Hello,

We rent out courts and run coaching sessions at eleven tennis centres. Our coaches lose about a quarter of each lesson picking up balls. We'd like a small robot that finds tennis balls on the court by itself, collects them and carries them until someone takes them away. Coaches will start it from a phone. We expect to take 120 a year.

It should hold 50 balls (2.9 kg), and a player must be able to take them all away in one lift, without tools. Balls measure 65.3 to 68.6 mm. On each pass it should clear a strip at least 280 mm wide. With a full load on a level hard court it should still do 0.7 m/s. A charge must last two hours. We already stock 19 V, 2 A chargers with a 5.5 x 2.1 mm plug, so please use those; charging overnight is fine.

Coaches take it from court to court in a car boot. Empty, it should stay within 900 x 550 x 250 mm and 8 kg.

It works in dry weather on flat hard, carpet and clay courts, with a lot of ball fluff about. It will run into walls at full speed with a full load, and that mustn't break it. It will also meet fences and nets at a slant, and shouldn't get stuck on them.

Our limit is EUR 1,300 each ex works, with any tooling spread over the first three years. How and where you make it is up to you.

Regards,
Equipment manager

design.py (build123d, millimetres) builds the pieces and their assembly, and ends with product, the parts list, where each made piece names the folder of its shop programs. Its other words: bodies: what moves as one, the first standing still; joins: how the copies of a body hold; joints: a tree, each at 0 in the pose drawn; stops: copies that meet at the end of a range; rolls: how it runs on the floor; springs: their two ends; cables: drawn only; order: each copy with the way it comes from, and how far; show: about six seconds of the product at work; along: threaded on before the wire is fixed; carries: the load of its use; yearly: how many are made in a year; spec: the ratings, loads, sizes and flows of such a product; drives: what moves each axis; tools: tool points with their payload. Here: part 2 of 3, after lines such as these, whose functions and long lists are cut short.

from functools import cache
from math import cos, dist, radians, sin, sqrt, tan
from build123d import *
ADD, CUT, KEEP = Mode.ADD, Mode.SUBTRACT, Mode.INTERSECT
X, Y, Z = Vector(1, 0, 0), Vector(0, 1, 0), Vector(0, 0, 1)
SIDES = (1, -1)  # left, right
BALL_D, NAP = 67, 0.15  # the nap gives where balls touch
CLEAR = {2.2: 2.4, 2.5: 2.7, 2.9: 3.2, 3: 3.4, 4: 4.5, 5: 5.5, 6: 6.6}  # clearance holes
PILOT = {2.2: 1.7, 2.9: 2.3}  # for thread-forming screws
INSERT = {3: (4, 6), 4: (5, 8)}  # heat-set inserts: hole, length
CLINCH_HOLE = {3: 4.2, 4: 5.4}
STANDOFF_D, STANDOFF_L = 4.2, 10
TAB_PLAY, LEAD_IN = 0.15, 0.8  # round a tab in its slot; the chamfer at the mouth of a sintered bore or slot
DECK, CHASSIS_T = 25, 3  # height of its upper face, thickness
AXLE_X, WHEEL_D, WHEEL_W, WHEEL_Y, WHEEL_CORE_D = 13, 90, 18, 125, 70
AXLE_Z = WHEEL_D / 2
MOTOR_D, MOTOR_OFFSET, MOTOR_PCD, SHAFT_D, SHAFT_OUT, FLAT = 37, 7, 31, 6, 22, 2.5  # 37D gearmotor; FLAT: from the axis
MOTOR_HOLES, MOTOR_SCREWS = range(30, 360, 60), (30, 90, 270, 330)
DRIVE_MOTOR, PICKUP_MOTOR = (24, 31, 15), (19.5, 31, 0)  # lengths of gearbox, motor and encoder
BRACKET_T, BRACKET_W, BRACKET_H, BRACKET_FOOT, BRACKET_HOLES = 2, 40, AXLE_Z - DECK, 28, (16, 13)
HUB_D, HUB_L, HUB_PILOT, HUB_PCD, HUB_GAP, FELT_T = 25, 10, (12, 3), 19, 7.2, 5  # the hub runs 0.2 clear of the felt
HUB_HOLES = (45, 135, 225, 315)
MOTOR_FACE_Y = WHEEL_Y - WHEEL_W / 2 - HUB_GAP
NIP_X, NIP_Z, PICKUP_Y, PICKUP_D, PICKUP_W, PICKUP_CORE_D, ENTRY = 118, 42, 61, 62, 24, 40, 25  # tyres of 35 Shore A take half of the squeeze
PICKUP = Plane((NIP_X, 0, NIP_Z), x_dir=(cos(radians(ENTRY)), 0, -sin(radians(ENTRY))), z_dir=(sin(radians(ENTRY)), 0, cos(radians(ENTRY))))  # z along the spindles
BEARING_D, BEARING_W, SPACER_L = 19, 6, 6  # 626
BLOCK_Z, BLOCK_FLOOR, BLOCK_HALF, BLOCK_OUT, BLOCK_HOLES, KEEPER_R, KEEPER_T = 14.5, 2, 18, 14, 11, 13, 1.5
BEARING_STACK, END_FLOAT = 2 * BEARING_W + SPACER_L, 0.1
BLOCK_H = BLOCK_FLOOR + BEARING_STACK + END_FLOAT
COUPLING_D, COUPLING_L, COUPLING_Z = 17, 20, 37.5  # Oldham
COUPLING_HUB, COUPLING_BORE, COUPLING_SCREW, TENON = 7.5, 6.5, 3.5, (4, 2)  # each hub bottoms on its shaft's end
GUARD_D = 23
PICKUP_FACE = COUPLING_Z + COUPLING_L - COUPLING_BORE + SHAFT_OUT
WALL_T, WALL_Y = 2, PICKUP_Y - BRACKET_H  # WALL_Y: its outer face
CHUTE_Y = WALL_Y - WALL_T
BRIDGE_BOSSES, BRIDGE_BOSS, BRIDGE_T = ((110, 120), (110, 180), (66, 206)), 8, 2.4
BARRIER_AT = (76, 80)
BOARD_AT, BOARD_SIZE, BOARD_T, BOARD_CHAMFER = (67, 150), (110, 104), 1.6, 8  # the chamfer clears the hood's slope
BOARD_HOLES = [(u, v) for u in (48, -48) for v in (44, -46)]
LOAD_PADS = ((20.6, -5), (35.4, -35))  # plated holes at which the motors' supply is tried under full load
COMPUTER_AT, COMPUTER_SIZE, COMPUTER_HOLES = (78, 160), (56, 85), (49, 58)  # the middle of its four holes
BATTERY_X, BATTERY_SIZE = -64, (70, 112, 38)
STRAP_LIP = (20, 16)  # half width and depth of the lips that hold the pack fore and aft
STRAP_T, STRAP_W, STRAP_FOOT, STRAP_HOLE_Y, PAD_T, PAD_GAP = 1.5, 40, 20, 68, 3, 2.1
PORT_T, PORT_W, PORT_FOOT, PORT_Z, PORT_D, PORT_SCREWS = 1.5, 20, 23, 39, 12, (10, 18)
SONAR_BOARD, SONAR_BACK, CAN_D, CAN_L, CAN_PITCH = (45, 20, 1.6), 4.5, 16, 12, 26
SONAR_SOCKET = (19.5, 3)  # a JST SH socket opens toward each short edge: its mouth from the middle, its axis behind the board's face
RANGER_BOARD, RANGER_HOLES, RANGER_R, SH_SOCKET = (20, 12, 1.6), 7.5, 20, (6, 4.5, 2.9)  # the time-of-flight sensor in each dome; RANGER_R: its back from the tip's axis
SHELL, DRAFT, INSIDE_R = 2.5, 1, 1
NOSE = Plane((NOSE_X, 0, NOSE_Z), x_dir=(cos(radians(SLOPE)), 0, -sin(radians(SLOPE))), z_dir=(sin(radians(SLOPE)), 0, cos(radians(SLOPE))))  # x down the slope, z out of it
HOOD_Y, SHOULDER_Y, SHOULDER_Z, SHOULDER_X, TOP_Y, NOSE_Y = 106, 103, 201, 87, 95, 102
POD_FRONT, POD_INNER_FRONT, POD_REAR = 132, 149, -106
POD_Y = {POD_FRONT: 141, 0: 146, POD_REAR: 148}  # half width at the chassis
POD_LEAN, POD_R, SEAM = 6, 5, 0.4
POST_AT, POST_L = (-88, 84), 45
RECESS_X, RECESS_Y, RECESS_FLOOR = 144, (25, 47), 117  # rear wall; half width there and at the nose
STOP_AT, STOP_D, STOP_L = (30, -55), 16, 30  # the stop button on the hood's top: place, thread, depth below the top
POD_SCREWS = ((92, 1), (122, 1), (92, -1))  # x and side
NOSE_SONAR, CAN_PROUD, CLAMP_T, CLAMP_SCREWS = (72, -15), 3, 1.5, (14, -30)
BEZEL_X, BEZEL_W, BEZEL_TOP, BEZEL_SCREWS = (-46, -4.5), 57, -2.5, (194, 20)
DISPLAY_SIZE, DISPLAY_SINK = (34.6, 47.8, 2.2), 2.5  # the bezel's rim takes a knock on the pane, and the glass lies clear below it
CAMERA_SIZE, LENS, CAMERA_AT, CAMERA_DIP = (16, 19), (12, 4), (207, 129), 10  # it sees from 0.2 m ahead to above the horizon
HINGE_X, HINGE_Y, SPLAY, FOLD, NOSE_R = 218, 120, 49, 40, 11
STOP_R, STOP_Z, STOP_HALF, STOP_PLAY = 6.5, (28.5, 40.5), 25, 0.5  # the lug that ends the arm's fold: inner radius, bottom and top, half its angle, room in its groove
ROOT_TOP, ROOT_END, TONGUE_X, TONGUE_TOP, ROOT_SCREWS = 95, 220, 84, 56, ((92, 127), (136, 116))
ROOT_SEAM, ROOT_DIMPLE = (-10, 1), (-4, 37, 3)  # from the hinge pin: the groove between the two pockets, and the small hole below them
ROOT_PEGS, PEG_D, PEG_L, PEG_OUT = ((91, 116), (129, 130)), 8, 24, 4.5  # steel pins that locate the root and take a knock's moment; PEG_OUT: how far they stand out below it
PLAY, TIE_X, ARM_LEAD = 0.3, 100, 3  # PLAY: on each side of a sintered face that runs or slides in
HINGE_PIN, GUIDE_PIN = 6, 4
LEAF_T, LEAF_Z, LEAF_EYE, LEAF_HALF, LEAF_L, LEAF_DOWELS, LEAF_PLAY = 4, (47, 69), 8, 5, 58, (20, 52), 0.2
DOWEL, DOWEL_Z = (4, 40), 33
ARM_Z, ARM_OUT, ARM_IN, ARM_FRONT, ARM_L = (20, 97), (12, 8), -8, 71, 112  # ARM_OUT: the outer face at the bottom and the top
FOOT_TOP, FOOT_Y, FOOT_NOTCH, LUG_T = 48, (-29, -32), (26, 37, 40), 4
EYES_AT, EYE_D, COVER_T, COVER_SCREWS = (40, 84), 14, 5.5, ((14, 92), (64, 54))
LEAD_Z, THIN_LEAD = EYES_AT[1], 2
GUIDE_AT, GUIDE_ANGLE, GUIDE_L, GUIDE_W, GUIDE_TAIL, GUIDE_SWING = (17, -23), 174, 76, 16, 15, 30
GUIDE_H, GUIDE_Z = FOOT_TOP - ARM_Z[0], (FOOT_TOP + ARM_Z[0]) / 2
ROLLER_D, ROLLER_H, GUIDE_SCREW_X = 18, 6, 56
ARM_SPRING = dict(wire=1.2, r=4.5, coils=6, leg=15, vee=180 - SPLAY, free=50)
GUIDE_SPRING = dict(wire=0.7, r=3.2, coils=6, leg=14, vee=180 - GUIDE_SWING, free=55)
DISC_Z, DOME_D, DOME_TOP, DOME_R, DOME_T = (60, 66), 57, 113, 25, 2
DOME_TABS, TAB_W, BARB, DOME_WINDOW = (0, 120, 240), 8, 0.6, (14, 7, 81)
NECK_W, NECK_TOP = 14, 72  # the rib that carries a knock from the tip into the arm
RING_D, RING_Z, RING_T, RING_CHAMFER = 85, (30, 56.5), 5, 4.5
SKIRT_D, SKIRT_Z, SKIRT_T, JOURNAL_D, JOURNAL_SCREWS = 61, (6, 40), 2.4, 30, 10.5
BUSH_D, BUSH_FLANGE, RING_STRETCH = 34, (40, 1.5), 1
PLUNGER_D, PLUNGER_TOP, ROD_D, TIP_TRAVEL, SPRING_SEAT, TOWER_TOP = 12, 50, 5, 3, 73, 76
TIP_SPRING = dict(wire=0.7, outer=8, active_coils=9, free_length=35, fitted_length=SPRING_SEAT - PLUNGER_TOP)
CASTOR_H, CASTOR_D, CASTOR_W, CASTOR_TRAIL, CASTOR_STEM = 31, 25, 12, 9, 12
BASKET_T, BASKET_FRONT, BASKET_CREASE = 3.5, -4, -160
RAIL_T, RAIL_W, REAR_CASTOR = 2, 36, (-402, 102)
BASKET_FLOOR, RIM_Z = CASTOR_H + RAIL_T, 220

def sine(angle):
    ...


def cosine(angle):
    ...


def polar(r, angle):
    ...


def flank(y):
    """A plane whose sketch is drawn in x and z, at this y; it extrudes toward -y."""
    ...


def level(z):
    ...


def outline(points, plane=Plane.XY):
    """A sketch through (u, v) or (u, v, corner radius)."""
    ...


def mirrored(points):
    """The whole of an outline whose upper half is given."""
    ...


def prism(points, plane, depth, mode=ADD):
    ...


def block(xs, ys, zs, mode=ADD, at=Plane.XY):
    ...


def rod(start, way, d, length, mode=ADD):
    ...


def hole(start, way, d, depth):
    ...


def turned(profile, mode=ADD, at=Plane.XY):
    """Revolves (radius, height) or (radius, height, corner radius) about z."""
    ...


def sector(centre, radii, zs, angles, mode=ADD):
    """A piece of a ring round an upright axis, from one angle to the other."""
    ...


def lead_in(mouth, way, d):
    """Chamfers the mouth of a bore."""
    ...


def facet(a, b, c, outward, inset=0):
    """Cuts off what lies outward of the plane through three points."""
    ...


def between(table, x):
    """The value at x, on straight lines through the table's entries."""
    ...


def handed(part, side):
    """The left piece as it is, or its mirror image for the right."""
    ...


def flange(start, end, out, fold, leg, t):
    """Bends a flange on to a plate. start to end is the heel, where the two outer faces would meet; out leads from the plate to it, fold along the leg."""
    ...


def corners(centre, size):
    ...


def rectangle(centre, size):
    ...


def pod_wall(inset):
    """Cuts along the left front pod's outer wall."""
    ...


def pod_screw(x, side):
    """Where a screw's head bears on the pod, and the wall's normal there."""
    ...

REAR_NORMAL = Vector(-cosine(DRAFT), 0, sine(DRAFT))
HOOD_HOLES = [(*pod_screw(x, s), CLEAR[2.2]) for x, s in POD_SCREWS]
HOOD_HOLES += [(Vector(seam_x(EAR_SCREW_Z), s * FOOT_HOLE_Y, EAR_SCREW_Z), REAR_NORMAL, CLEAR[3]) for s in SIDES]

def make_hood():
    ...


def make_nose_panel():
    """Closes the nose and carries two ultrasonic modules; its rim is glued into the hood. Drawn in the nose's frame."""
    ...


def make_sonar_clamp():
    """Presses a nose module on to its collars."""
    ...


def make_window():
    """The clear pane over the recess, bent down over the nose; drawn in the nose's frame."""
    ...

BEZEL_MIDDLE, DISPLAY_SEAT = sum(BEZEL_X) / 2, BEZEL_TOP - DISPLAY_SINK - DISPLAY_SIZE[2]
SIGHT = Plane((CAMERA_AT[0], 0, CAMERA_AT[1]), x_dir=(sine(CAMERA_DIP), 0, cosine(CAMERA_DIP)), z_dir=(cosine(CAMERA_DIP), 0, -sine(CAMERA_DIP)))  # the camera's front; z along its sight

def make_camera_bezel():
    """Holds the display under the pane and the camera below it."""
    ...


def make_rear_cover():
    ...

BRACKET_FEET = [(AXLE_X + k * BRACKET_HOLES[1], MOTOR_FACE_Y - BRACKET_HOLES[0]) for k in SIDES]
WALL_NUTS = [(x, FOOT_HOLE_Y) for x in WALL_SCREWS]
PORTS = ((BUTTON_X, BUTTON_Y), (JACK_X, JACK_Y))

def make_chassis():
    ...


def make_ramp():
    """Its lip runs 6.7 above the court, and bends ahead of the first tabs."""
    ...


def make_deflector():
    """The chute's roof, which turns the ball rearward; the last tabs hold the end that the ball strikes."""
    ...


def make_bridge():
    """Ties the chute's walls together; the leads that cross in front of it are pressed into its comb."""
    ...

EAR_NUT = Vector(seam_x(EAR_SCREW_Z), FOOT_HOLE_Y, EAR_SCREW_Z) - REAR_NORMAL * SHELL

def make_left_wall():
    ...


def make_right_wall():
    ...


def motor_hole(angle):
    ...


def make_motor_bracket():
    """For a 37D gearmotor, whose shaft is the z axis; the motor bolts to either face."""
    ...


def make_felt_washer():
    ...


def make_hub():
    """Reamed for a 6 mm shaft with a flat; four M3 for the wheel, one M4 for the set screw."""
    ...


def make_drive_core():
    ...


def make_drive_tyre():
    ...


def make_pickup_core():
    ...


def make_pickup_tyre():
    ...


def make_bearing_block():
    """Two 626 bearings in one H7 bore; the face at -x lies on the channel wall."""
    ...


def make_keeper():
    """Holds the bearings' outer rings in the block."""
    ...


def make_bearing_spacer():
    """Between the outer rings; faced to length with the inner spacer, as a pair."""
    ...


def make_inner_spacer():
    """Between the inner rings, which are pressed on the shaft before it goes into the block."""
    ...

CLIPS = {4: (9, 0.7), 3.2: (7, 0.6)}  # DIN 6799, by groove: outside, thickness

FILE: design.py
SPINDLE_ENDS = (PICKUP_W / 2 - HUB_L - HUB_PILOT[1], COUPLING_Z + COUPLING_BORE)
SPINDLE_COLLAR, SPINDLE_CLIP = (PICKUP_W / 2, BLOCK_Z + BLOCK_FLOOR), BLOCK_Z + BLOCK_FLOOR + BEARING_STACK
SPINDLE_SLIP, SPINDLE_SEAT = SHAFT_D / 2 - 0.01, SHAFT_D / 2 + 0.002  # radii for hub and coupling, and for the bearings (k5)
SPINDLE_PROFILE = [(SPINDLE_SLIP - 0.5, SPINDLE_ENDS[0]), (SPINDLE_SLIP, SPINDLE_ENDS[0] + 0.5), (SPINDLE_SLIP, SPINDLE_COLLAR[0]), (4.5, SPINDLE_COLLAR[0]), (4.5, SPINDLE_COLLAR[1]),
                   (SPINDLE_SEAT, SPINDLE_COLLAR[1]), (SPINDLE_SEAT, SPINDLE_CLIP - 0.5), (SPINDLE_SLIP, SPINDLE_CLIP), (SPINDLE_SLIP, SPINDLE_ENDS[1] - 0.5), (SPINDLE_SLIP - 0.5, SPINDLE_ENDS[1])]
SPINDLE_FLATS, FLAT_L = (PICKUP_W / 2 - HUB_L / 2, COUPLING_Z + COUPLING_SCREW), 5


def clip_groove(d, z):
    """For a DIN 6799 clip, from z up."""
    turned([(d / 2, z), (5, z), (5, z + CLIPS[d][1] + 0.05), (d / 2, z + CLIPS[d][1] + 0.05)], CUT)


def make_pickup_shaft():
    with BuildPart() as shaft:
        turned([(0, SPINDLE_ENDS[0]), *SPINDLE_PROFILE, (0, SPINDLE_ENDS[1])])
        clip_groove(4, SPINDLE_CLIP)
        for z in SPINDLE_FLATS:
            block((FLAT, 5), (-5, 5), (z - FLAT_L / 2, z + FLAT_L / 2), CUT)
    return shaft.part


def make_coupling_guard():
    """Stands between keeper and motor bracket, keyed by the heads of the keeper screws."""
    foot = BLOCK_Z + BLOCK_H + KEEPER_T
    with BuildPart() as guard:
        rod((0, 0, foot), Z, GUARD_D, PICKUP_FACE - BRACKET_T - foot - 0.3)
        hole((0, 0, foot), Z, COUPLING_D + 2, PICKUP_FACE)
        for k in SIDES:
            turned([(0, 0), (4.1, 0), (4.1, 2.5), (0, 6.6)], CUT, Plane((0, k * KEEPER_R, foot)))
    return guard.part


STRAP_Y, STRAP_H = BATTERY_SIZE[1] / 2 + 0.5, BATTERY_SIZE[2] + PAD_GAP


def make_battery_strap():
    t, end = STRAP_T, STRAP_Y + STRAP_FOOT
    half = [(STRAP_Y, STRAP_H, t), (STRAP_Y, 0, 2 * t), (end, 0), (end, t), (STRAP_Y + t, t, t), (STRAP_Y + t, STRAP_H + t, 2 * t)]
    with BuildPart() as strap:
        prism([*half, *[(-p[0], *p[1:]) for p in half[::-1]]], Plane.YZ.offset(-STRAP_W / 2), STRAP_W)
        for s in SIDES:
            hole((0, s * STRAP_HOLE_Y, 0), Z, CLINCH_HOLE[4], t)
            heel, (half_lip, depth) = BATTERY_SIZE[0] / 2 + 0.2 + t, STRAP_LIP
            block((0, s * (heel - 2 * t)), (-half_lip, half_lip), (STRAP_H, STRAP_H + t))
            flange((s * heel, -half_lip, STRAP_H + t), (s * heel, half_lip, STRAP_H + t), X * s, -Z, depth, t)
    return strap.part


def make_battery_pad():
    with BuildPart() as pad:
        prism(mirrored([(-STRAP_W / 2, STRAP_Y - 4, 3), (STRAP_W / 2, STRAP_Y - 4, 3)]), Plane.XY, PAD_T)
    return pad.part


def make_port_bracket():
    """Carries the button or the socket behind its notch."""
    half, height = PORT_W / 2, PORT_Z - DECK
    with BuildPart() as bracket:
        prism([(-half, 2 * PORT_T), (half, 2 * PORT_T), (half, height + 11, 4), (-half, height + 11, 4)], flank(0), PORT_T)
        flange((-half, 0, 0), (half, 0, 0), -Z, -Y, PORT_FOOT, PORT_T)
        hole((0, 0, height), -Y, PORT_D + 0.2, PORT_T)
        for back in PORT_SCREWS:
            hole((0, -back, 0), Z, CLINCH_HOLE[3], PORT_T)
    return bracket.part


def board_outline():
    u, v = (size / 2 for size in BOARD_SIZE)
    return [(-u, -v), (u, -v), (u, v), (BOARD_CHAMFER - u, v), (-u, v - BOARD_CHAMFER)]


def make_controller_board():
    with BuildPart() as board:
        with BuildSketch():
            add(outline(board_outline()))
            with Locations(*BOARD_HOLES):
                Circle(1.6, mode=CUT)
            with Locations(*LOAD_PADS):
                Circle(1, mode=CUT)
        extrude(amount=BOARD_T)
    return board.part


# ---------------------------------------------------------------- Arms. An arm's frame: origin under the hinge pin, x toward the tip, y outward on the left arm

HINGE = Plane((HINGE_X, HINGE_Y, 0))
SPRING_Z = sum(LEAF_Z) / 2
PIN_HEADS = {HINGE_PIN: (9, 1.5), GUIDE_PIN: (6.5, 1.2)}
PIN_GRIPS = {HINGE_PIN: ROOT_TOP - 1 - DECK + PLAY, GUIDE_PIN: GUIDE_H + PLAY}
PIN_GROOVES, PIN_TAILS = {HINGE_PIN: 4, GUIDE_PIN: 3.2}, {HINGE_PIN: 4, GUIDE_PIN: 6}


def swung(points, angle, about=(0, 0)):
    """Turns an outline about the origin and moves it to a point."""
    return [(about[0] + p[0] * cosine(angle) - p[1] * sine(angle), about[1] + p[0] * sine(angle) + p[1] * cosine(angle), *p[2:]) for p in points]


def spring_reach(spring):
    """From the coil's axis to the wall that a leg bears on."""
    return spring["r"] + spring["wire"] / 2


def spring_height(spring):
    return spring["wire"] * 1.1 * (spring["coils"] - (180 - spring["vee"]) / 360)


@cache
def root_body():
    inner, hinge = HINGE_Y - NOSE_R, (HINGE_X, HINGE_Y)
    front_x = lambda y: between({POD_Y[POD_FRONT]: POD_FRONT, HOOD_Y: POD_INNER_FRONT}, y) + 0.5
    outer = POD_Y[POD_FRONT] - 1
    with BuildPart() as tongue:
        block((TONGUE_X, POD_INNER_FRONT + 3), (inner, outer), (DECK, TONGUE_TOP))
        pod_wall(SHELL)
    with BuildPart() as root:
        prism([(front_x(outer), outer), (front_x(inner), inner), (HINGE_X, inner), (ROOT_END, HINGE_Y), (ROOT_END, outer)], level(DECK), ROOT_TOP - DECK)
        facet((0, outer, DECK), (1, outer, DECK), (0, outer - POD_LEAN, ROOT_TOP), Y)
        rod((*hinge, DECK), Z, 2 * NOSE_R, ROOT_TOP - DECK)
        add(tongue.part)
        block((154, 196), (inner + 3, 131), (DECK, ROOT_TOP - 4), CUT)  # hollow, open below
        block((154, 178), (inner, inner + 3), (DECK, 62), CUT)
        prism([(194, 52), (204, 52), (194, 76)], flank(inner + 4), 5, CUT)
        block((TONGUE_X, 156), (inner + 3, inner + 14), (TONGUE_TOP - 8, TONGUE_TOP), CUT)  # cable way, wide enough for the plug
        block((TIE_X - 2, TIE_X + 2), (inner, inner + 3), (TONGUE_TOP - 8, TONGUE_TOP - 6), CUT)  # for a cable tie
        block((-24, 12), (-6, NOSE_R + 1.5), (LEAD_Z - 3, LEAD_Z + 3), CUT, HINGE)
        for z in LEAF_Z:
            stop = swung([(6, -LEAF_HALF), (20, -LEAF_HALF)], SPLAY - FOLD)
            prism([(-18, 25), (-18, 4), (0, 0), *stop, (20, 25)], HINGE.offset(z - LEAF_T / 2 - PLAY), LEAF_T + 2 * PLAY, CUT)
            hole((*hinge, z - LEAF_T / 2 - PLAY), Z, 2 * LEAF_EYE + 0.8, LEAF_T + 2 * PLAY)
            block((-18, -2), (13, 25), (z - 4, z + 4), CUT, HINGE)
            slot = LEAF_T / 2 + PLAY
            flare = lambda r: [(r - LEAD_IN, z - slot), (r + 1, z - slot - LEAD_IN - 1), (r + 1, z + slot + LEAD_IN + 1), (r - LEAD_IN, z + slot)]
            revolve(outline(flare(NOSE_R), Plane((*hinge, 0), x_dir=Y, z_dir=X)), Axis((*hinge, 0), -Z), 90, mode=CUT)  # leads the leaf in
        groove = (SPLAY - FOLD - STOP_HALF, SPLAY + STOP_HALF + 2)  # the arm's lug runs in it, and meets its inner end
        sector(hinge, (STOP_R - STOP_PLAY, NOSE_R + 1), (STOP_Z[0] - STOP_PLAY, STOP_Z[1] + STOP_PLAY), groove, CUT)
        seam_y = [outer - HINGE_Y - POD_LEAN * (z - DECK) / (ROOT_TOP - DECK) for z in LEAF_Z]
        prism([(seam_y[0] - 0.6, LEAF_Z[0]), (25, LEAF_Z[0]), (25, LEAF_Z[1]), (seam_y[1] - 0.6, LEAF_Z[1])], Plane((HINGE_X + ROOT_SEAM[0], HINGE_Y, 0), x_dir=Y, z_dir=X), ROOT_SEAM[1], CUT)
        hole((HINGE_X + ROOT_DIMPLE[0], outer, ROOT_DIMPLE[1]), -Y, ROOT_DIMPLE[2], 4)
        reach, pocket = spring_reach(ARM_SPRING), (SPRING_Z - 5.5, SPRING_Z + 5.5)
        block((-ARM_SPRING["leg"] - 3, 0), (reach - 3, reach), pocket, CUT, HINGE)
        prism([(-6, -6), (12, -6), (12, NOSE_R), (0, NOSE_R), (-6, reach)], HINGE.offset(pocket[0]), pocket[1] - pocket[0], CUT)
        hole((*hinge, DECK), Z, HINGE_PIN, ROOT_TOP)
        hole((*hinge, ROOT_TOP - 1), Z, PIN_HEADS[HINGE_PIN][0] + 1, 1)
        for z in (ROOT_TOP - 1, pocket[0], *[z - slot for z in LEAF_Z]):
            lead_in((*hinge, z), -Z, HINGE_PIN)
        for x, y in ROOT_PEGS:
            hole((x, y, DECK), Z, PEG_D, PEG_L - PEG_OUT)
        for x, y in ROOT_SCREWS:
            hole((x, y, DECK), Z, INSERT[4][0], INSERT[4][1] + 2)
        for x in {x for x, _ in POD_SCREWS}:
            at, normal = pod_screw(x, 1)
            hole(at, -normal, PILOT[2.2], 11)
    return root.part


def make_left_root():
    return root_body()


def make_right_root():
    return handed(root_body(), -1)


def make_hinge_leaf():
    """An eye on the hinge pin, a lobe that shows in the root's slot, and a tongue that is pinned in the arm."""
    with BuildPart() as leaf:
        with BuildSketch(level(-LEAF_T / 2)):
            Circle(LEAF_EYE)
            add(outline([(0, -LEAF_HALF), (LEAF_L, -LEAF_HALF, 2), (LEAF_L, LEAF_HALF, 2), (0, LEAF_HALF)]))
            add(outline(swung([(0, 0), (1, 13.5, 2), (-15, 13.5, 2), (-15, 7, 2)], -SPLAY)))
            Circle(HINGE_PIN / 2, mode=CUT)
            with Locations(*[(x, 0) for x in LEAF_DOWELS]):
                Circle(DOWEL[0] / 2, mode=CUT)
        extrude(amount=LEAF_T)
    return leaf.part


def pin_profile(d):
    """A headed pin from its tip up; the head bears at z = 0."""
    (head, high), r, tip = PIN_HEADS[d], d / 2 - 0.03, -PIN_GRIPS[d] - PIN_TAILS[d]
    return [(r - 0.8, tip), (r, tip + 1.4), (r, 0), (head / 2, 0), (head / 2, high - 0.4), (head / 2 - 0.4, high)]


def pin_groove_z(d):
    return -PIN_GRIPS[d] - CLIPS[PIN_GROOVES[d]][1] - 0.05


def headed_pin(d):
    profile = pin_profile(d)
    with BuildPart() as pin:
        turned([(0, profile[0][1]), *profile, (0, profile[-1][1])])
        clip_groove(PIN_GROOVES[d], pin_groove_z(d))
    return pin.part


def make_hinge_pin():
    return headed_pin(HINGE_PIN)


def make_guide_pin():
    return headed_pin(GUIDE_PIN)


def spring_legs(spring):
    """Tip and root of both legs. The first points along +x, the second lies vee further round; both pass on the coil's +y side."""
    r, leg, half = spring["r"], spring["leg"], spring_height(spring) / 2
    second = swung([(0, -r), (leg, -r)], spring["vee"])
    return Vector(leg, r, -half), Vector(0, r, -half), Vector(*second[0], half), Vector(*second[1], half)


def torsion_spring(spring):
    wire, r, half = spring["wire"], spring["r"], spring_height(spring) / 2 + spring["wire"] / 2
    tip_a, root_a, root_b, tip_b = spring_legs(spring)
    with BuildPart() as coil:
        turned([(r - wire / 2, -half), (r + wire / 2, -half), (r + wire / 2, half), (r - wire / 2, half)])
        for root, tip in ((root_a, tip_a), (root_b, tip_b)):
            rod(root, tip - root, wire - 0.02, spring["leg"])
    return coil.part


def make_arm_spring():
    return torsion_spring(ARM_SPRING)


def make_guide_spring():
    return torsion_spring(GUIDE_SPRING)


ARM_SHOULDER = [(ARM_FRONT, 84), (64, ARM_Z[1])]  # the bevel at the top front, in x and z
JOURNAL_HOLES = [(ARM_L + x, y) for x, y in (polar(JOURNAL_SCREWS, a) for a in (0, 120, 240))]
SONAR_Y = ARM_IN - COVER_T + 1.5 + CAN_L  # the face of its board
LEAD_Y = SONAR_Y + SONAR_SOCKET[1]
TAB_IN = DOME_D / 2 - 1.6
SIDEWAYS = 90 - SPLAY  # the way that the dome's window looks
RANGER = Plane((*polar(RANGER_R, SIDEWAYS), DOME_WINDOW[2]), x_dir=(*polar(1, SIDEWAYS + 90), 0), z_dir=(*polar(1, SIDEWAYS), 0))  # about the tip's axis


@cache
def arm_body():
    low, top = ARM_Z
    tip, lugs = Plane((ARM_L, 0, 0)), (low + LUG_T, FOOT_TOP - LUG_T)
    with BuildPart() as arm:
        bridge = ARM_L - DOME_D / 2
        prism([(0, low), (ARM_FRONT, low), (ARM_FRONT, DISC_Z[0]), (bridge + 4, DISC_Z[0]), (bridge + 4, DISC_Z[1]), (bridge - 1, DISC_Z[1]), (ARM_FRONT, NECK_TOP), *ARM_SHOULDER, (0, top)], flank(ARM_OUT[0]), ARM_OUT[0] - ARM_IN)
        facet((0, ARM_OUT[0], low), (1, ARM_OUT[0], low), (0, ARM_OUT[1], top), Y)
        prism([(6, ARM_IN), (6, -16), (GUIDE_AT[0] - 5, FOOT_Y[0], 4), (ARM_FRONT, FOOT_Y[1], 2), (ARM_FRONT, ARM_IN)], level(low), FOOT_TOP - low)
        rod((ARM_L, 0, DISC_Z[0]), Z, DOME_D, DISC_Z[1] - DISC_Z[0])
        prism(mirrored([(ARM_FRONT, NECK_W / 2), (ARM_L - 14, NECK_W / 2), (ARM_L, 3)]), level(DISC_Z[1]), NECK_TOP - DISC_Z[1])
        # Room for the root's nose, the face that stops on the root, and room for the ring
        hole((0, 0, low), Z, 2 * NOSE_R + 0.8, top)
        for z, relief in ((low, 0), (LEAF_Z[1] + LEAF_T, 0.8)):  # above the leaves the wall is thin, and stays clear
            prism(swung([(ROOT_END - HINGE_X + relief, 0), (ROOT_END - HINGE_X + relief, 30), (-30, 30), (-30, 0)], -SPLAY), level(z), top, CUT)
        block((0, 7), (ARM_IN, 0), (FOOT_TOP, top), CUT)
        hole((ARM_L, 0, low), Z, RING_D + 3, DISC_Z[0] - low)
        sector((0, 0), (STOP_R, NOSE_R + 1), STOP_Z, (-STOP_HALF, STOP_HALF))  # ends the fold
        # Hinge leaves, which bottom in their slots, their dowels, and the spring's leg
        reach = spring_reach(ARM_SPRING)
        leaves = [(z, (-LEAF_HALF - LEAF_PLAY, LEAF_HALF + LEAF_PLAY), LEAF_T / 2 + LEAF_PLAY, LEAF_L) for z in LEAF_Z]
        for z, ys, half, depth in (*leaves, (SPRING_Z, (reach - 2.2, reach), 5.5, ARM_SPRING["leg"] + 1)):
            block((0, depth), ys, (z - half, z + half), CUT)
        for z, (_, wide), half, _ in leaves:
            loft([outline(rectangle((0, z), (2 * (wide + grow), 2 * (half + grow))), Plane.YZ.offset(x)) for x, grow in ((NOSE_R - 2, LEAD_IN), (NOSE_R + 2, 0))], ruled=True, mode=CUT)
        for x in LEAF_DOWELS:
            hole((x, 0, low), Z, DOWEL[0] + 1.5, DOWEL_Z - low - LEAD_IN)
            hole((x, 0, DOWEL_Z), Z, DOWEL[0], DOWEL[1] + 1)
            lead_in((x, 0, DOWEL_Z - LEAD_IN), Z, DOWEL[0] - 0.1)
        # The sensor's pocket, the ways of its two leads, and two pockets for lightness
        (x, z), (length, height, _), floor = EYES_AT, SONAR_BOARD, SONAR_Y + SONAR_BACK
        block((x - length / 2 - 0.2, x + length / 2 + 0.2), (ARM_IN, floor), (z - height / 2 - 0.2, z + height / 2 + 0.2), CUT)
        block((0, 20), (ARM_IN, floor), (LEAD_Z - 2, LEAD_Z + 2), CUT)
        prism([(60, LEAD_Z + 2), (65, LEAD_Z + 2), (ARM_FRONT + 1, NECK_TOP + 4), (ARM_FRONT + 1, NECK_TOP), (67, NECK_TOP), (60, LEAD_Z - 4)], flank(floor), floor - ARM_IN, CUT)
        block((27, 45), (ARM_IN, 5), (LEAF_Z[0] + 5, LEAF_Z[1] - 5), CUT)
        block((42, 65), (-27, ARM_IN), (low, FOOT_TOP - 4), CUT)
        for x, z in COVER_SCREWS:
            hole((x, ARM_IN, z), Y, PILOT[2.2], 6)
        # The guide's fork: its bar rests on one wall, its tail and its spring meet the other
        half, reach = GUIDE_W / 2, spring_reach(GUIDE_SPRING)
        prism(swung([(0, -half), (30, -half), (30, 30), (0, 30)], GUIDE_ANGLE, GUIDE_AT), level(lugs[0]), lugs[1] - lugs[0], CUT)
        hole((*GUIDE_AT, lugs[0]), Z, GUIDE_W + 0.8, lugs[1] - lugs[0])
        tail = swung([(0, reach), (GUIDE_TAIL + 2, reach)], GUIDE_ANGLE - 180 + GUIDE_SWING, GUIDE_AT) + swung([(GUIDE_TAIL + 2, -reach - 0.4), (0, -reach - 0.4)], GUIDE_ANGLE - 180, GUIDE_AT)
        prism(tail, level(lugs[0]), lugs[1] - lugs[0], CUT)
        prism([(FOOT_NOTCH[0], low), (FOOT_NOTCH[1], low), (FOOT_NOTCH[1], FOOT_NOTCH[2], 2), (FOOT_NOTCH[0] + 3, FOOT_NOTCH[2], 2)], flank(-24), 10, CUT)
        hole((*GUIDE_AT, low), Z, GUIDE_PIN, FOOT_TOP)
        for z in (FOOT_TOP, lugs[0]):
            lead_in((*GUIDE_AT, z), -Z, GUIDE_PIN - 0.6)
        # The tip: a tower for the plunger's spring, screws for the skirt, notches for the dome's tabs
        turned([(0, DISC_Z[1]), (7, DISC_Z[1]), (7, TOWER_TOP), (0, TOWER_TOP)], at=tip)
        hole((ARM_L, 0, DISC_Z[0]), Z, TIP_SPRING["outer"] + 1, SPRING_SEAT - DISC_Z[0])
        hole((ARM_L, 0, DISC_Z[0]), Z, ROD_D + 0.5, TOWER_TOP)
        for x, y in JOURNAL_HOLES:
            hole((x, y, DISC_Z[0]), Z, CLEAR[2.9], DISC_Z[1] - DISC_Z[0])
        seat = Plane(tip.origin + RANGER.origin, x_dir=RANGER.x_dir, z_dir=RANGER.z_dir)
        for k in SIDES:  # two pillars for the side sensor
            block((k * (RANGER_HOLES - 3), k * (RANGER_HOLES + 3)), (DISC_Z[1] - DOME_WINDOW[2], 4), (-6, 0), at=seat)
            hole(seat.from_local_coords((k * RANGER_HOLES, 0, 0)), -seat.z_dir, PILOT[2.2], 6)
        for angle in DOME_TABS:
            prism(swung(mirrored([(TAB_IN - 0.1, TAB_W / 2 + 0.3), (DOME_D, TAB_W / 2 + 0.3)]), angle, (ARM_L, 0)), level(DISC_Z[0]), DISC_Z[1] - DISC_Z[0], CUT)
    return arm.part


def make_left_arm():
    return arm_body()


def make_right_arm():
    return handed(arm_body(), -1)


@cache
def sonar_cover():
    with BuildPart() as cover:
        prism([(10, FOOT_TOP + 0.3), (ARM_FRONT - 3, FOOT_TOP + 0.3), (ARM_FRONT - 3, DISC_Z[0]), (ARM_FRONT, DISC_Z[0] + 4), *ARM_SHOULDER, (10, ARM_Z[1])], flank(ARM_IN), COVER_T)
        chamfer(cover.faces().sort_by(Axis.Y)[0].edges(), 0.8)
        block((11, 16), (ARM_IN, LEAD_Y - ARM_LEAD / 2 + 0.3), (LEAD_Z - 2 + PLAY, LEAD_Z + 2 - PLAY))  # grips the lead in the arm's slot
        for k in SIDES:
            eye = (EYES_AT[0] + k * CAN_PITCH / 2, ARM_IN, EYES_AT[1])
            hole(eye, -Y, CAN_D + 0.4, CAN_L - SONAR_Y + ARM_IN + 0.1)
            hole(eye, -Y, EYE_D, COVER_T)
        for x, z in COVER_SCREWS:
            hole((x, ARM_IN, z), -Y, CLEAR[2.2], COVER_T)
            hole((x, ARM_IN - COVER_T, z), Y, 4.6, 1.2)
    return cover.part


def make_left_sonar_cover():
    return sonar_cover()


def make_right_sonar_cover():
    return handed(sonar_cover(), -1)


def make_guide():
    """Origin in the middle of its pivot, x toward the roller, the ball side at +y; turned over, it fits the right arm."""
    half, knuckle, reach = GUIDE_W / 2, GUIDE_H / 2 - LUG_T - PLAY, spring_reach(GUIDE_SPRING)
    with BuildPart() as tongue:
        prism(mirrored([(-GUIDE_TAIL, reach, 1), (0, reach), (0, half), (15, half)]), level(-knuckle), 2 * knuckle)
        rod((0, 0, -knuckle), Z, GUIDE_W - 0.1, 2 * knuckle)
        for s in SIDES:  # leads it into the fork
            prism([(-GUIDE_TAIL, s * knuckle), (-GUIDE_TAIL, s * (knuckle - LEAD_IN)), (3 - GUIDE_TAIL, s * knuckle)], flank(half), GUIDE_W, CUT)
    with BuildPart() as guide:
        prism(mirrored([(14, half), (GUIDE_L + 3, half), (GUIDE_L + half, half - 4)]), level(-GUIDE_H / 2), GUIDE_H)
        add(tongue.part)
        block((-GUIDE_TAIL, 5), (-half, 4.5), (-3.2, 3.2), CUT)  # the spring's room
        block((0, GUIDE_SPRING["leg"] + 2), (-reach, 2 - reach), (-3.2, 3.2), CUT)
        block((GUIDE_L - ROLLER_D / 2 - 1, GUIDE_L + half), (-half, half), (-ROLLER_H / 2 - PLAY, ROLLER_H / 2 + PLAY), CUT)
        block((GUIDE_SCREW_X + 4, GUIDE_L), (half - 2, half), (-1, 1), CUT)
        hole((GUIDE_SCREW_X, half, 0), -Y, PILOT[2.2], 8)
        hole((GUIDE_SCREW_X, half, 0), -Y, 4.6, 1.8)
        for x, face in ((0, knuckle), (GUIDE_L, GUIDE_H / 2)):
            hole((x, 0, -GUIDE_H / 2), Z, GUIDE_PIN, GUIDE_H)
            for s in SIDES:
                lead_in((x, 0, s * face), -Z * s, GUIDE_PIN - 0.6)
    return guide.part


ROLLER_PROFILE = [(ROLLER_D / 2 - 0.8, 0), (ROLLER_D / 2, 0.8), (ROLLER_D / 2, ROLLER_H - 0.8), (ROLLER_D / 2 - 0.8, ROLLER_H)]
ROLLER_BORE = GUIDE_PIN + 0.1


def make_guide_roller():
    with BuildPart() as roller:
        turned([(ROLLER_BORE / 2, 0), *ROLLER_PROFILE, (ROLLER_BORE / 2, ROLLER_H)])
    return roller.part


# ---------------------------------------------------------------- Tips, each about its own upright axis


@cache
def dome_body():
    r, base = DOME_D / 2, DISC_Z[1]
    width, height, z = DOME_WINDOW
    with BuildPart() as dome:
        turned([(r - DOME_T, base), (r, base), (r, DOME_TOP, DOME_R), (0, DOME_TOP), (0, DOME_TOP - DOME_T), (r - DOME_T, DOME_TOP - DOME_T, DOME_R - DOME_T)])
        for angle in DOME_TABS:
            tab = Plane((*polar(TAB_W / 2, angle + 90), 0), x_dir=(*polar(1, angle), 0), z_dir=(*polar(1, angle - 90), 0))
            catch = DISC_Z[0] - PLAY
            prism([(TAB_IN, base + 1), (TAB_IN, catch), (TAB_IN - BARB - 0.1, catch), (TAB_IN - BARB - 0.1, catch - 0.4), (TAB_IN + 0.3, catch - 1.8), (r - 0.3, catch - 1.8), (r - 0.3, base + 1)], tab, TAB_W)
        block((-r, 0), (-NECK_W / 2 - PLAY, NECK_W / 2 + PLAY), (base, NECK_TOP + PLAY), CUT)
        block((-r, 0), (LEAD_Y - THIN_LEAD, LEAD_Y + THIN_LEAD), (NECK_TOP, NECK_TOP + THIN_LEAD + 0.6), CUT)  # the side sensor's lead
        prism(swung(mirrored([(r - 5, width / 2), (r + 1, width / 2)]), SIDEWAYS), level(z - height / 2), height, CUT)
    return dome.part


def make_left_dome():
    return dome_body()


def make_right_dome():
    return handed(dome_body(), -1)


BUSH_Z, BUSH_BORE = (SKIRT_Z[1], DISC_Z[0] - 0.4), JOURNAL_D + 0.4
RING_SEAT = BUSH_Z[0] + BUSH_FLANGE[1]
BUSH_PROFILE = [(BUSH_FLANGE[0] / 2, BUSH_Z[0]), (BUSH_FLANGE[0] / 2, RING_SEAT), (BUSH_D / 2, RING_SEAT), (BUSH_D / 2, BUSH_Z[1] - 1), (BUSH_D / 2 - 0.5, BUSH_Z[1])]


def make_bumper_ring():
    """Integral-skin polyurethane foam, stretched over the bush. It gives 12 before the skirt touches."""
    r, (low, top), c, bore, draft = RING_D / 2, RING_Z, RING_CHAMFER, (BUSH_D - RING_STRETCH) / 2, tan(radians(DRAFT))
    with BuildPart() as ring:
        turned([(bore, RING_SEAT), (r - RING_T - (RING_SEAT - low) * draft, RING_SEAT, 1.5), (r - RING_T, low), (r, low), (r - (top - c - low) * draft, top - c), (r - c, top), (bore, top)])
    return ring.part


def make_ring_bush():
    """Turns with the ring on the skirt's journal, captive under the arm's disc."""
    with BuildPart() as bush:
        turned([(BUSH_BORE / 2, BUSH_Z[0]), *BUSH_PROFILE, (BUSH_BORE / 2, BUSH_Z[1])])
    return bush.part


def make_skirt():
    """Hides the castor; its boss is the ring's journal and the plunger's guide."""
    r, (low, top), t, bore, stop = SKIRT_D / 2, SKIRT_Z, SKIRT_T, PLUNGER_D / 2, CASTOR_H + TIP_TRAVEL
    with BuildPart() as skirt:
        turned([(r - t, low), (r - 1.5, low), (r, low + 1.5), (r, top), (JOURNAL_D / 2, top), (JOURNAL_D / 2, DISC_Z[0] - 0.6), (JOURNAL_D / 2 - 0.6, DISC_Z[0]), (bore, DISC_Z[0]), (bore, stop), (r - t, stop)])
        for x, y in JOURNAL_HOLES:
            hole((x - ARM_L, y, DISC_Z[0]), -Z, PILOT[2.9], 10)
    return skirt.part


PLUNGER_END, PLUNGER_THREAD = TOWER_TOP + 3, CASTOR_STEM + 1.5
PLUNGER_PROFILE = [(PLUNGER_D / 2 - 0.4, CASTOR_H), (PLUNGER_D / 2 - 0.05, CASTOR_H + 0.35), (PLUNGER_D / 2 - 0.05, PLUNGER_TOP - 0.5), (PLUNGER_D / 2 - 0.55, PLUNGER_TOP), (ROD_D / 2, PLUNGER_TOP), (ROD_D / 2, PLUNGER_END - 0.5), (ROD_D / 2 - 0.5, PLUNGER_END)]


def make_plunger():
    """Tapped M6 for the castor's stem."""
    with BuildPart() as plunger:
        turned([(0, CASTOR_H), *PLUNGER_PROFILE, (0, PLUNGER_END)])
        clip_groove(4, TOWER_TOP)
        hole((0, 0, CASTOR_H), Z, 6, PLUNGER_THREAD)
        hole((0, 0, CASTOR_H), Z, 5, PLUNGER_THREAD + 2)
    return plunger.part


def tube(bore, outside, length):
    with BuildPart() as ring:
        turned([(bore / 2, 0), (outside / 2, 0), (outside / 2, length), (bore / 2, length)])
    return ring.part


def make_tip_spring():
    return tube(TIP_SPRING["outer"] - 2 * TIP_SPRING["wire"], TIP_SPRING["outer"], TIP_SPRING["fitted_length"])

# ---------------------------------------------------------------- Bought parts


def hexagon(across_flats, z, height, mode=ADD):
    prism([polar(across_flats / sqrt(3), a) for a in range(0, 360, 60)], level(z), height, mode)


@cache
def button_screw(d, length):
    """ISO 7380."""
    head, high, key = {3: (5.7, 1.65, 2), 4: (7.6, 2.2, 2.5), 5: (9.5, 2.75, 3)}[d]
    with BuildPart() as screw:
        turned([(0, -length), (0.39 * d, -length), (d / 2, 0.12 * d - length), (d / 2, 0), (head / 2, 0), (head / 2, 0.15 * high), (0.45 * head, 0.4 * high), (0.34 * head, 0.75 * high), (0.21 * head, high), (0, high)])
        hexagon(key, 0.4 * high, high, CUT)
    return screw.part


@cache
def pan_screw(d, length, pointed=True):
    """A thread-forming screw, or with a blunt end ISO 7045."""
    head, high = {2: (4, 1.6), 2.2: (4.2, 1.83), 2.5: (5, 2.1), 2.9: (5.5, 2.41)}[d]
    tip = (0.1 * d, 0.8 * d) if pointed else (0.38 * d, 0.12 * d)
    with BuildPart() as screw:
        turned([(0, -length), (tip[0], -length), (d / 2, tip[1] - length), (d / 2, 0), (head / 2, 0), (head / 2, high / 2), (0.32 * head, high), (0, high)])
        with BuildSketch(level(high / 2)):
            for angle in (0, 90):
                Rectangle(head / 2, 0.6, rotation=angle)
        extrude(amount=high, mode=CUT)
    return screw.part


@cache
def set_screw(d, length):
    with BuildPart() as screw:
        turned([(0, -length), (0.39 * d, -length), (d / 2, 0.12 * d - length), (d / 2, 0), (0, 0)])
        hexagon(d / 2, -{3: 1.95, 4: 2.3}[d], d, CUT)
    return screw.part


@cache
def nut(d, across_flats, height):
    with BuildPart() as part:
        hexagon(across_flats, 0, height)
        hole((0, 0, 0), Z, d, height)
    return part.part


def make_dome_nut():
    with BuildPart() as part:
        hexagon(10, 0, 4.8)
        turned([(0, 4), (4.75, 4), (4.75, 12, 4.5), (0, 12)])
        hole((0, 0, 0), Z, 6, 7.2)
    return part.part


@cache
def clinch_nut(d):
    body, high = {3: (6.3, 1.5), 4: (7.9, 2)}[d]
    with BuildPart() as part:
        turned([(d / 2, -0.9), (CLINCH_HOLE[d] / 2, -0.9), (CLINCH_HOLE[d] / 2, 0), (body / 2, 0), (body / 2, high), (d / 2, high)])
    return part.part


def make_insert():
    with BuildPart() as part:
        turned([(2, 0), (2, -INSERT[4][1]), (INSERT[4][0] / 2, -INSERT[4][1]), (INSERT[4][0] / 2, 0)])
    return part.part


@cache
def e_clip(groove):
    outside, thick = CLIPS[groove]
    with BuildPart() as clip:
        add(tube(groove, outside, thick))
        block((0, outside), (-0.42 * groove, 0.42 * groove), (0, thick), CUT)
    return clip.part


def make_dowel():
    """ISO 8750, as it sits in its hole."""
    r, length = DOWEL[0] / 2, DOWEL[1]
    with BuildPart() as dowel:
        turned([(r - 0.8, 0), (r - 0.3, 0), (r, 1.1), (r, length - 1.1), (r - 0.3, length), (r - 0.8, length)])
    return dowel.part


def make_root_pin():
    """ISO 8734."""
    r = PEG_D / 2
    with BuildPart() as pin:
        turned([(0, 0), (r - 0.4, 0), (r, 1.4), (r, PEG_L - 1), (r - 0.4, PEG_L), (0, PEG_L)])
    return pin.part


def gearmotor(gearbox, motor, encoder):
    """The case of a 37D gearmotor: the shaft leaves its face along +z."""
    with BuildPart() as case:
        rod((MOTOR_OFFSET, 0, 0), -Z, MOTOR_D, gearbox)
        rod((MOTOR_OFFSET, 0, -gearbox), -Z, 34.5, motor)
        rod((MOTOR_OFFSET, 0, -gearbox - motor), -Z, 34.8 if encoder else 10, encoder or 2.5)
        rod((0, 0, 0), Z, 12, 6)
        hole((0, 0, 6), -Z, SHAFT_D + 0.02, 14)
        for angle in MOTOR_HOLES:
            hole(motor_hole(angle), -Z, 3, 4)
    return case.part


def make_motor_shaft():
    with BuildPart() as shaft:
        turned([(0, -8), (SPINDLE_SLIP, -8), (SPINDLE_SLIP, SHAFT_OUT - 0.5), (SPINDLE_SLIP - 0.5, SHAFT_OUT), (0, SHAFT_OUT)])
        block((FLAT, 5), (-5, 5), (7, SHAFT_OUT), CUT)
    return shaft.part


def make_coupling_hub():
    """A blind bore from z = 0, and a tenon across the top that lies at 45 degrees to the set screw."""
    with BuildPart() as hub:
        rod((0, 0, 0), Z, COUPLING_D, COUPLING_HUB)
        prism(swung(rectangle((0, 0), (COUPLING_D - 1, TENON[0])), 45), level(COUPLING_HUB), TENON[1])
        hole((0, 0, 0), Z, SHAFT_D, COUPLING_BORE)
        hole((0, 0, COUPLING_SCREW), X, 3, COUPLING_D)
    return hub.part


def make_coupling_disc():
    thick = COUPLING_L - 2 * COUPLING_HUB - END_FLOAT
    with BuildPart() as disc:
        rod((0, 0, 0), Z, COUPLING_D, thick)
        for angle, z in ((45, 0), (-45, thick - TENON[1] - 0.1)):
            prism(swung(rectangle((0, 0), (2 * COUPLING_D, TENON[0] + 0.04)), angle), level(z), TENON[1] + 0.1, CUT)
    return disc.part


def make_castor_stem():
    with BuildPart() as stem:
        turned([(0, CASTOR_H - 5), (4, CASTOR_H - 5), (4, CASTOR_H - 2.5), (10, CASTOR_H - 2.5), (10, CASTOR_H), (3, CASTOR_H), (3, CASTOR_H + CASTOR_STEM), (0, CASTOR_H + CASTOR_STEM)])
    return stem.part


def make_castor_fork():
    half, axle = CASTOR_W / 2 + 0.3, Vector(-CASTOR_TRAIL, 0, CASTOR_D / 2)
    with BuildPart() as fork:
        turned([(4.05, CASTOR_H - 5), (12, CASTOR_H - 5), (12, CASTOR_H - 2.55, 1.5), (4.05, CASTOR_H - 2.55)])
        for y in (half + 1.5, -half):
            prism([(8, CASTOR_H - 4.5), (-9, CASTOR_H - 4.5), (axle.X - 5, axle.Z - 4, 3), (axle.X + 4, axle.Z - 4, 3)], flank(y), 1.5)
        rod(axle - Y * (half + 2.5), Y, 4, 2 * half + 5)
    return fork.part


def make_castor_wheel():
    with BuildPart() as wheel:
        turned([(2.05, -CASTOR_W / 2), (CASTOR_D / 2, -CASTOR_W / 2, 3), (CASTOR_D / 2, CASTOR_W / 2, 3), (2.05, CASTOR_W / 2)])
    return wheel.part


def make_sonar():
    """The cans stand on the board's face, z = 0."""
    length, height, thick = SONAR_BOARD
    with BuildPart() as module:
        block((-length / 2, length / 2), (-height / 2, height / 2), (-thick, 0))
        block((-12, 12), (-6, 6), (-SONAR_BACK, -thick))
        for k in SIDES:
            block((k * (SONAR_SOCKET[0] - SH_SOCKET[1]), k * SONAR_SOCKET[0]), (-SH_SOCKET[0] / 2, SH_SOCKET[0] / 2), (-SONAR_BACK, -thick))
            can = Plane((k * CAN_PITCH / 2, 0, 0))
            turned([(0, 0), (CAN_D / 2, 0), (CAN_D / 2, CAN_L), (6.5, CAN_L), (6.5, CAN_L - 0.5), (2, CAN_L - 2), (0, CAN_L - 1)], at=can)
    return module.part


def make_ranger():
    """Its back is z = 0; the socket there opens toward +y."""
    length, height, thick = RANGER_BOARD
    with BuildPart() as module:
        block((-length / 2, length / 2), (-height / 2, height / 2), (0, thick))
        block((-2.45, 2.45), (-1.25, 1.25), (thick, thick + 1.6))
        block((-SH_SOCKET[0] / 2, SH_SOCKET[0] / 2), (-SH_SOCKET[1], 0), (-SH_SOCKET[2], 0))
        for k in SIDES:
            hole((k * RANGER_HOLES, 0, 0), Z, CLEAR[2.2], thick)
    return module.part


def slab(length, width, height):
    with BuildPart() as part:
        block((-length / 2, length / 2), (-width / 2, width / 2), (0, height))
    return part.part


def make_camera():
    """Looks along +z; an M2 hole in each side."""
    length, side = CAMERA_SIZE
    with BuildPart() as camera:
        block((-side / 2, side / 2), (-side / 2, side / 2), (-length, 0))
        turned([(0, 0), (LENS[0] / 2, 0), (LENS[0] / 2, LENS[1] - 1), (4, LENS[1] - 1), (2, LENS[1]), (0, LENS[1])])
        for s in SIDES:
            hole((0, s * side / 2, -length / 2), -Y * s, 2, 4)
    return camera.part


def make_computer():
    """Origin in the middle of its holes; the USB and network sockets face -y."""
    top = COMPUTER_HOLES[1] / 2 + 3.5
    edge = top - COMPUTER_SIZE[1]
    with BuildPart() as computer:
        prism([(x, y, 3) for x, y in ((-28, edge), (28, edge), (28, top), (-28, top))], Plane.XY, BOARD_T)
        for x, width, depth, high in ((-19, 13, 17, 16), (-1, 13, 17, 16), (17.5, 16, 21, 13.5)):
            block((x - width / 2, x + width / 2), (edge - 2, edge - 2 + depth), (BOARD_T, BOARD_T + high))
        block((22, 27), (-25, 25), (BOARD_T, 10))
        block((-12, 12), (-10, 14), (BOARD_T, 5))
        for x in range(-12, 12, 3):
            block((x + 1, x + 2), (-10, 14), (5, 14))
        for x, y in corners((0, 0), COMPUTER_HOLES):
            hole((x, y, 0), Z, CLEAR[2.5], BOARD_T)
    return computer.part


def make_battery():
    with BuildPart() as pack:
        add(slab(*BATTERY_SIZE))
        fillet(pack.edges().filter_by(Axis.X), 8)
    return pack.part


def make_button():
    with BuildPart() as button:
        turned([(0, -20), (4.5, -20), (4.5, -14), (PORT_D / 2, -14), (PORT_D / 2, 0), (7, 0), (7, 3), (6, 4), (5, 4), (5, 2), (3.8, 2), (3.8, 4.5), (0, 4.5)])
    return button.part


def make_stop_button():
    """Its collar bears on the hood at z = 0; the body passes the hole."""
    r = STOP_D / 2
    with BuildPart() as stop:
        turned([(0, -STOP_L), (r - 0.5, -STOP_L), (r - 0.5, -12), (r, -12), (r, 0), (12, 0), (12, 10), (20, 12), (20, 22), (16, 26), (0, 26)])
    return stop.part


def make_socket():
    with BuildPart() as socket:
        turned([(0, -18), (4.5, -18), (4.5, -11), (PORT_D / 2, -11), (PORT_D / 2, 0), (7, 0), (7, 2), (2.85, 2), (2.85, -8), (1, -8), (1, -1), (0, -1)])
    return socket.part


def make_socket_cap():
    """A rubber plug on a tether that hangs along +x."""
    with BuildPart() as cap:
        turned([(0, -0.8), (2.7, -0.8), (3.05, -0.3), (3.05, 2), (7.5, 2), (7.5, 5, 1), (0, 5)])
        block((6, 13.5), (-2, 2), (2.5, 5))
        block((-9, -6), (-2, 2), (3, 5))
    return cap.part


def make_cable_tie():
    """Drawn tight round the arm's lead and the wall of the root's cable way."""
    with BuildPart() as tie:
        with BuildSketch():
            RectangleRounded(8, 8, 1)
            Rectangle(6, 6, mode=CUT)
        extrude(amount=1.25, both=True)
        block((-2, 2), (3.5, 7.5), (-2.2, 2.2))
    return tie.part


def make_barrier():
    with BuildPart() as sensor:
        turned([(0, -0.5), (4, -0.5), (4, 0), (3, 0), (3, 16), (0, 16)])
    return sensor.part


def make_tennis_ball():
    with BuildPart() as ball:
        Sphere(BALL_D / 2 + NAP)
    return ball.part


# ---------------------------------------------------------------- Assembly


def sided(side, v):
    v = Vector(v)
    return Vector(v.X, side * v.Y, v.Z)


def place(side, at, z=Z, x=None):
    """A place on the left, or the matching one on the right."""
    return Plane(sided(side, at), x_dir=x and sided(side, x), z_dir=sided(side, z)).location


def both(points, z=Z, x=None):
    return [place(s, at, z, x) for s in SIDES for at in points]


def in_arms(points, z=Z, x=None):
    return [ARMS[s] * place(s, at, z, x) for s in SIDES for at in points]


def turned_over(at, angle):
    """In the left arm as drawn, in the right arm upside down."""
    return [ARMS[s] * place(s, at, Z * s, (*polar(1, angle), 0)) for s in SIDES]


def copies(places, piece):
    return [at * piece for at in places]


def up(z, frames):
    return [frame * Pos(0, 0, z) for frame in frames]


def point(frame, at=(0, 0, 0)):
    return (frame * Pos(at)).position


def way(frame, direction=Z):
    return point(frame, direction) - point(frame)


FLIP, RADIAL = Rot(180, 0, 0), Rot(0, 90, 0)
ARMS = {s: Pos(HINGE_X, s * HINGE_Y, 0) * Rot(0, 0, s * SPLAY) for s in SIDES}
SPINDLES = both([(NIP_X, PICKUP_Y, NIP_Z)], PICKUP.z_dir, Y)
MOTORS = both([(AXLE_X, MOTOR_FACE_Y, AXLE_Z)], Y, Z) + [at * FLIP for at in up(PICKUP_FACE, SPINDLES)]  # left and right drive, left and right pickup
BRACKETS = MOTORS[:2] + up(PICKUP_FACE - BRACKET_T, SPINDLES)
HUBS = up(HUB_GAP, MOTORS[:2]) + [at * FLIP for at in up(PICKUP_W / 2, SPINDLES)]
COUPLING_HUBS = [frame for at in SPINDLES for frame in (at * Pos(0, 0, COUPLING_Z), at * Pos(0, 0, COUPLING_Z + COUPLING_L) * FLIP)]  # on the spindle, on the motor
BEARINGS = [at * Pos(0, 0, BLOCK_Z + BLOCK_FLOOR + k * (BEARING_W + SPACER_L)) for at in SPINDLES for k in (0, 1)]
GUIDES = turned_over((*GUIDE_AT, GUIDE_Z), GUIDE_ANGLE)
GUIDE_END = swung([(GUIDE_L, 0)], GUIDE_ANGLE, GUIDE_AT)[0]
GUIDE_PINS = in_arms([(*GUIDE_AT, FOOT_TOP), (*GUIDE_END, FOOT_TOP)])
HINGE_PINS = in_arms([(0, 0, ROOT_TOP - 1)])
ARM_SPRINGS = turned_over((0, 0, SPRING_Z), 0)
GUIDE_SPRINGS = turned_over((*GUIDE_AT, GUIDE_Z), GUIDE_ANGLE - GUIDE_SPRING["vee"])
TIPS = in_arms([(ARM_L, 0, 0)], Z, X)
CASTORS = [Pos(point(tip)) for tip in TIPS] + both([(*REAR_CASTOR, 0)], Z, X)
CASTOR_AXLES = [at * place(1, (-CASTOR_TRAIL, 0, CASTOR_D / 2), Y) for at in CASTORS]
BOARD = place(1, (BOARD_AT[0], CHUTE_Y + STANDOFF_L, BOARD_AT[1]), Y, -X)
COMPUTER = place(-1, (COMPUTER_AT[0], CHUTE_Y + STANDOFF_L, COMPUTER_AT[1]), Y, X)
SONARS = in_arms([(EYES_AT[0], SONAR_Y, EYES_AT[1])], -Y, X) + [NOSE.location * place(1, (CAN_PROUD - CAN_L, s * NOSE_SONAR[0], NOSE_SONAR[1]), X, Y) for s in SIDES]
CLAMPS = [NOSE.location * place(1, (CAN_PROUD - CAN_L - SONAR_BACK, s * NOSE_SONAR[0], CLAMP_SCREWS[1]), -X, -Y) for s in SIDES]
CAMERA = SIGHT.location
RANGERS = [at * place(s, RANGER.origin, RANGER.z_dir, RANGER.x_dir * s) for at, s in zip(TIPS, SIDES)]
PANEL = [place(1, (x, y, PORT_Z), Y, -Z) for x, y in PORTS]
BARRIERS = both([(BARRIER_AT[0], CHUTE_Y, BARRIER_AT[1])], Y)
UNDER = DECK - CHASSIS_T


def from_below(points):
    return both([(x, y, UNDER) for x, y in points], -Z)


if __name__ == "__main__":
    motor_shaft, castor_nut_z = make_motor_shaft(), BASKET_FLOOR + BASKET_T
    assembly = Compound(children=[
        Pos(0, 0, UNDER) * make_chassis(),  # Chassis-1
        Location() * make_hood(),  # Hood-1
        Location() * make_rear_cover(),  # Rear cover-1
        NOSE.location * make_nose_panel(),  # Nose panel-1
        NOSE.location * make_window(),  # Window-1
        Location() * make_camera_bezel(),  # Camera bezel-1
        NOSE.location * Pos(BEZEL_MIDDLE, 0, DISPLAY_SEAT) * slab(*DISPLAY_SIZE),  # Display-1
        CAMERA * make_camera(),  # Camera-1
        *copies([CAMERA * place(s, (0, CAMERA_SIZE[1] / 2 + 3, -CAMERA_SIZE[0] / 2), Y) for s in SIDES], pan_screw(2, 6, False)),  # Camera screw
        *copies(both([(*BEZEL_SCREWS, RECESS_FLOOR - SHELL - 3)], -Z), pan_screw(2.9, 13)),  # Bezel screw
        *copies(SONARS, make_sonar()),  # Ultrasonic module
        *copies(CLAMPS, make_sonar_clamp()),  # Sonar clamp
        *copies([at * Pos(k * CLAMP_SCREWS[0], 0, CLAMP_T) for at in CLAMPS for k in SIDES], pan_screw(2.9, 9.5)),  # Clamp screw
        *copies([place(1, at, normal) for at, normal, _ in HOOD_HOLES[:3]], pan_screw(2.2, 9.5)),  # Pod screw
        *copies([place(1, at, normal) for at, normal, _ in HOOD_HOLES[3:5]], button_screw(3, 8)),  # Hood screw
        *copies(both([(*POST_AT, DECK)]), nut(3, 5.5, POST_L)),  # Cover post
        *copies(from_below([POST_AT]) + both([(*POST_AT, DECK + POST_L + SHELL)]), button_screw(3, 8)),  # Post screw
        # Chute
        Location() * make_left_wall(),  # Left wall-1
        Location() * make_right_wall(),  # Right wall-1
        *copies(both([(x, y, DECK + WALL_T) for x, y in WALL_NUTS]), clinch_nut(4)),  # Wall nut
        *copies(both([EAR_NUT - REAR_NORMAL * WALL_T], -REAR_NORMAL), clinch_nut(3)),  # Ear nut
        *copies(from_below(WALL_NUTS), button_screw(4, 8)),  # Wall screw
        Location() * make_ramp(),  # Ramp-1
        Location() * make_deflector(),  # Deflector-1
        Location() * make_bridge(),  # Bridge-1
        *copies(both([(x, WALL_Y, z) for x, z in BRIDGE_BOSSES], Y), pan_screw(2.9, 9.5)),  # Bridge screw
        BARRIERS[0] * make_barrier(),  # Barrier emitter-1
        BARRIERS[1] * make_barrier(),  # Barrier receiver-1
        *copies(up(WALL_T, BARRIERS), nut(6, 10, 3)),  # Barrier nut
        # Drives and pickup
        *copies(BRACKETS, make_motor_bracket()),  # Motor bracket
        *copies([at * Pos(BRACKET_T - BRACKET_H, k * BRACKET_HOLES[1], -BRACKET_HOLES[0]) * RADIAL for at in BRACKETS for k in SIDES], clinch_nut(4)),  # Bracket nut
        *copies(MOTORS[:2], gearmotor(*DRIVE_MOTOR)),  # Drive motor
        *copies(MOTORS[:2], motor_shaft),  # Drive motor shaft
        *copies(MOTORS[2:], gearmotor(*PICKUP_MOTOR)),  # Pickup motor
        *copies(MOTORS[2:], motor_shaft),  # Pickup motor shaft
        *copies([at * Pos(motor_hole(a) + Z * BRACKET_T) for at in MOTORS for a in MOTOR_SCREWS], button_screw(3, 5)),  # Motor screw
        *copies(from_below(BRACKET_FEET), button_screw(4, 8)),  # Bracket screw
        *copies(up(BRACKET_T, MOTORS[:2]), make_felt_washer()),  # Felt washer
        *copies(HUBS, make_hub()),  # Hub
        *copies([at * Pos(FLAT + 8, 0, HUB_L / 2) * RADIAL for at in HUBS], set_screw(4, 8)),  # Hub set screw
        *copies(HUBS[:2], make_drive_core()),  # Drive core
        *copies(HUBS[:2], make_drive_tyre()),  # Drive tyre
        *copies(HUBS[2:], make_pickup_core()),  # Pickup core
        *copies(HUBS[2:], make_pickup_tyre()),  # Pickup tyre
        *copies([at * Pos(*polar(HUB_PCD / 2, a), WHEEL_W) for at in HUBS[:2] for a in HUB_HOLES], button_screw(3, 16)),  # Drive wheel screw
        *copies([at * Pos(*polar(HUB_PCD / 2, a), PICKUP_W) for at in HUBS[2:] for a in HUB_HOLES], button_screw(3, 20)),  # Pickup wheel screw
        *copies(up(BLOCK_Z, SPINDLES), make_bearing_block()),  # Bearing block
        *copies(BEARINGS, tube(10.8, BEARING_D, BEARING_W)),  # Bearing outer ring
        *copies(BEARINGS, tube(SHAFT_D, 10.2, BEARING_W)),  # Bearing inner ring
        *copies(up(BEARING_W, BEARINGS[::2]), make_bearing_spacer()),  # Bearing spacer
        *copies(up(BEARING_W, BEARINGS[::2]), make_inner_spacer()),  # Inner spacer
        *copies(up(BLOCK_Z + BLOCK_H, SPINDLES), make_keeper()),  # Keeper
        *copies([at * Pos(0, k * KEEPER_R, BLOCK_Z + BLOCK_H + KEEPER_T) for at in SPINDLES for k in SIDES], button_screw(4, 8)),  # Keeper screw
        *copies(SPINDLES, make_pickup_shaft()),  # Pickup shaft
        *copies(up(SPINDLE_CLIP, SPINDLES), e_clip(4)),  # Shaft clip
        *copies(COUPLING_HUBS, make_coupling_hub()),  # Coupling hub
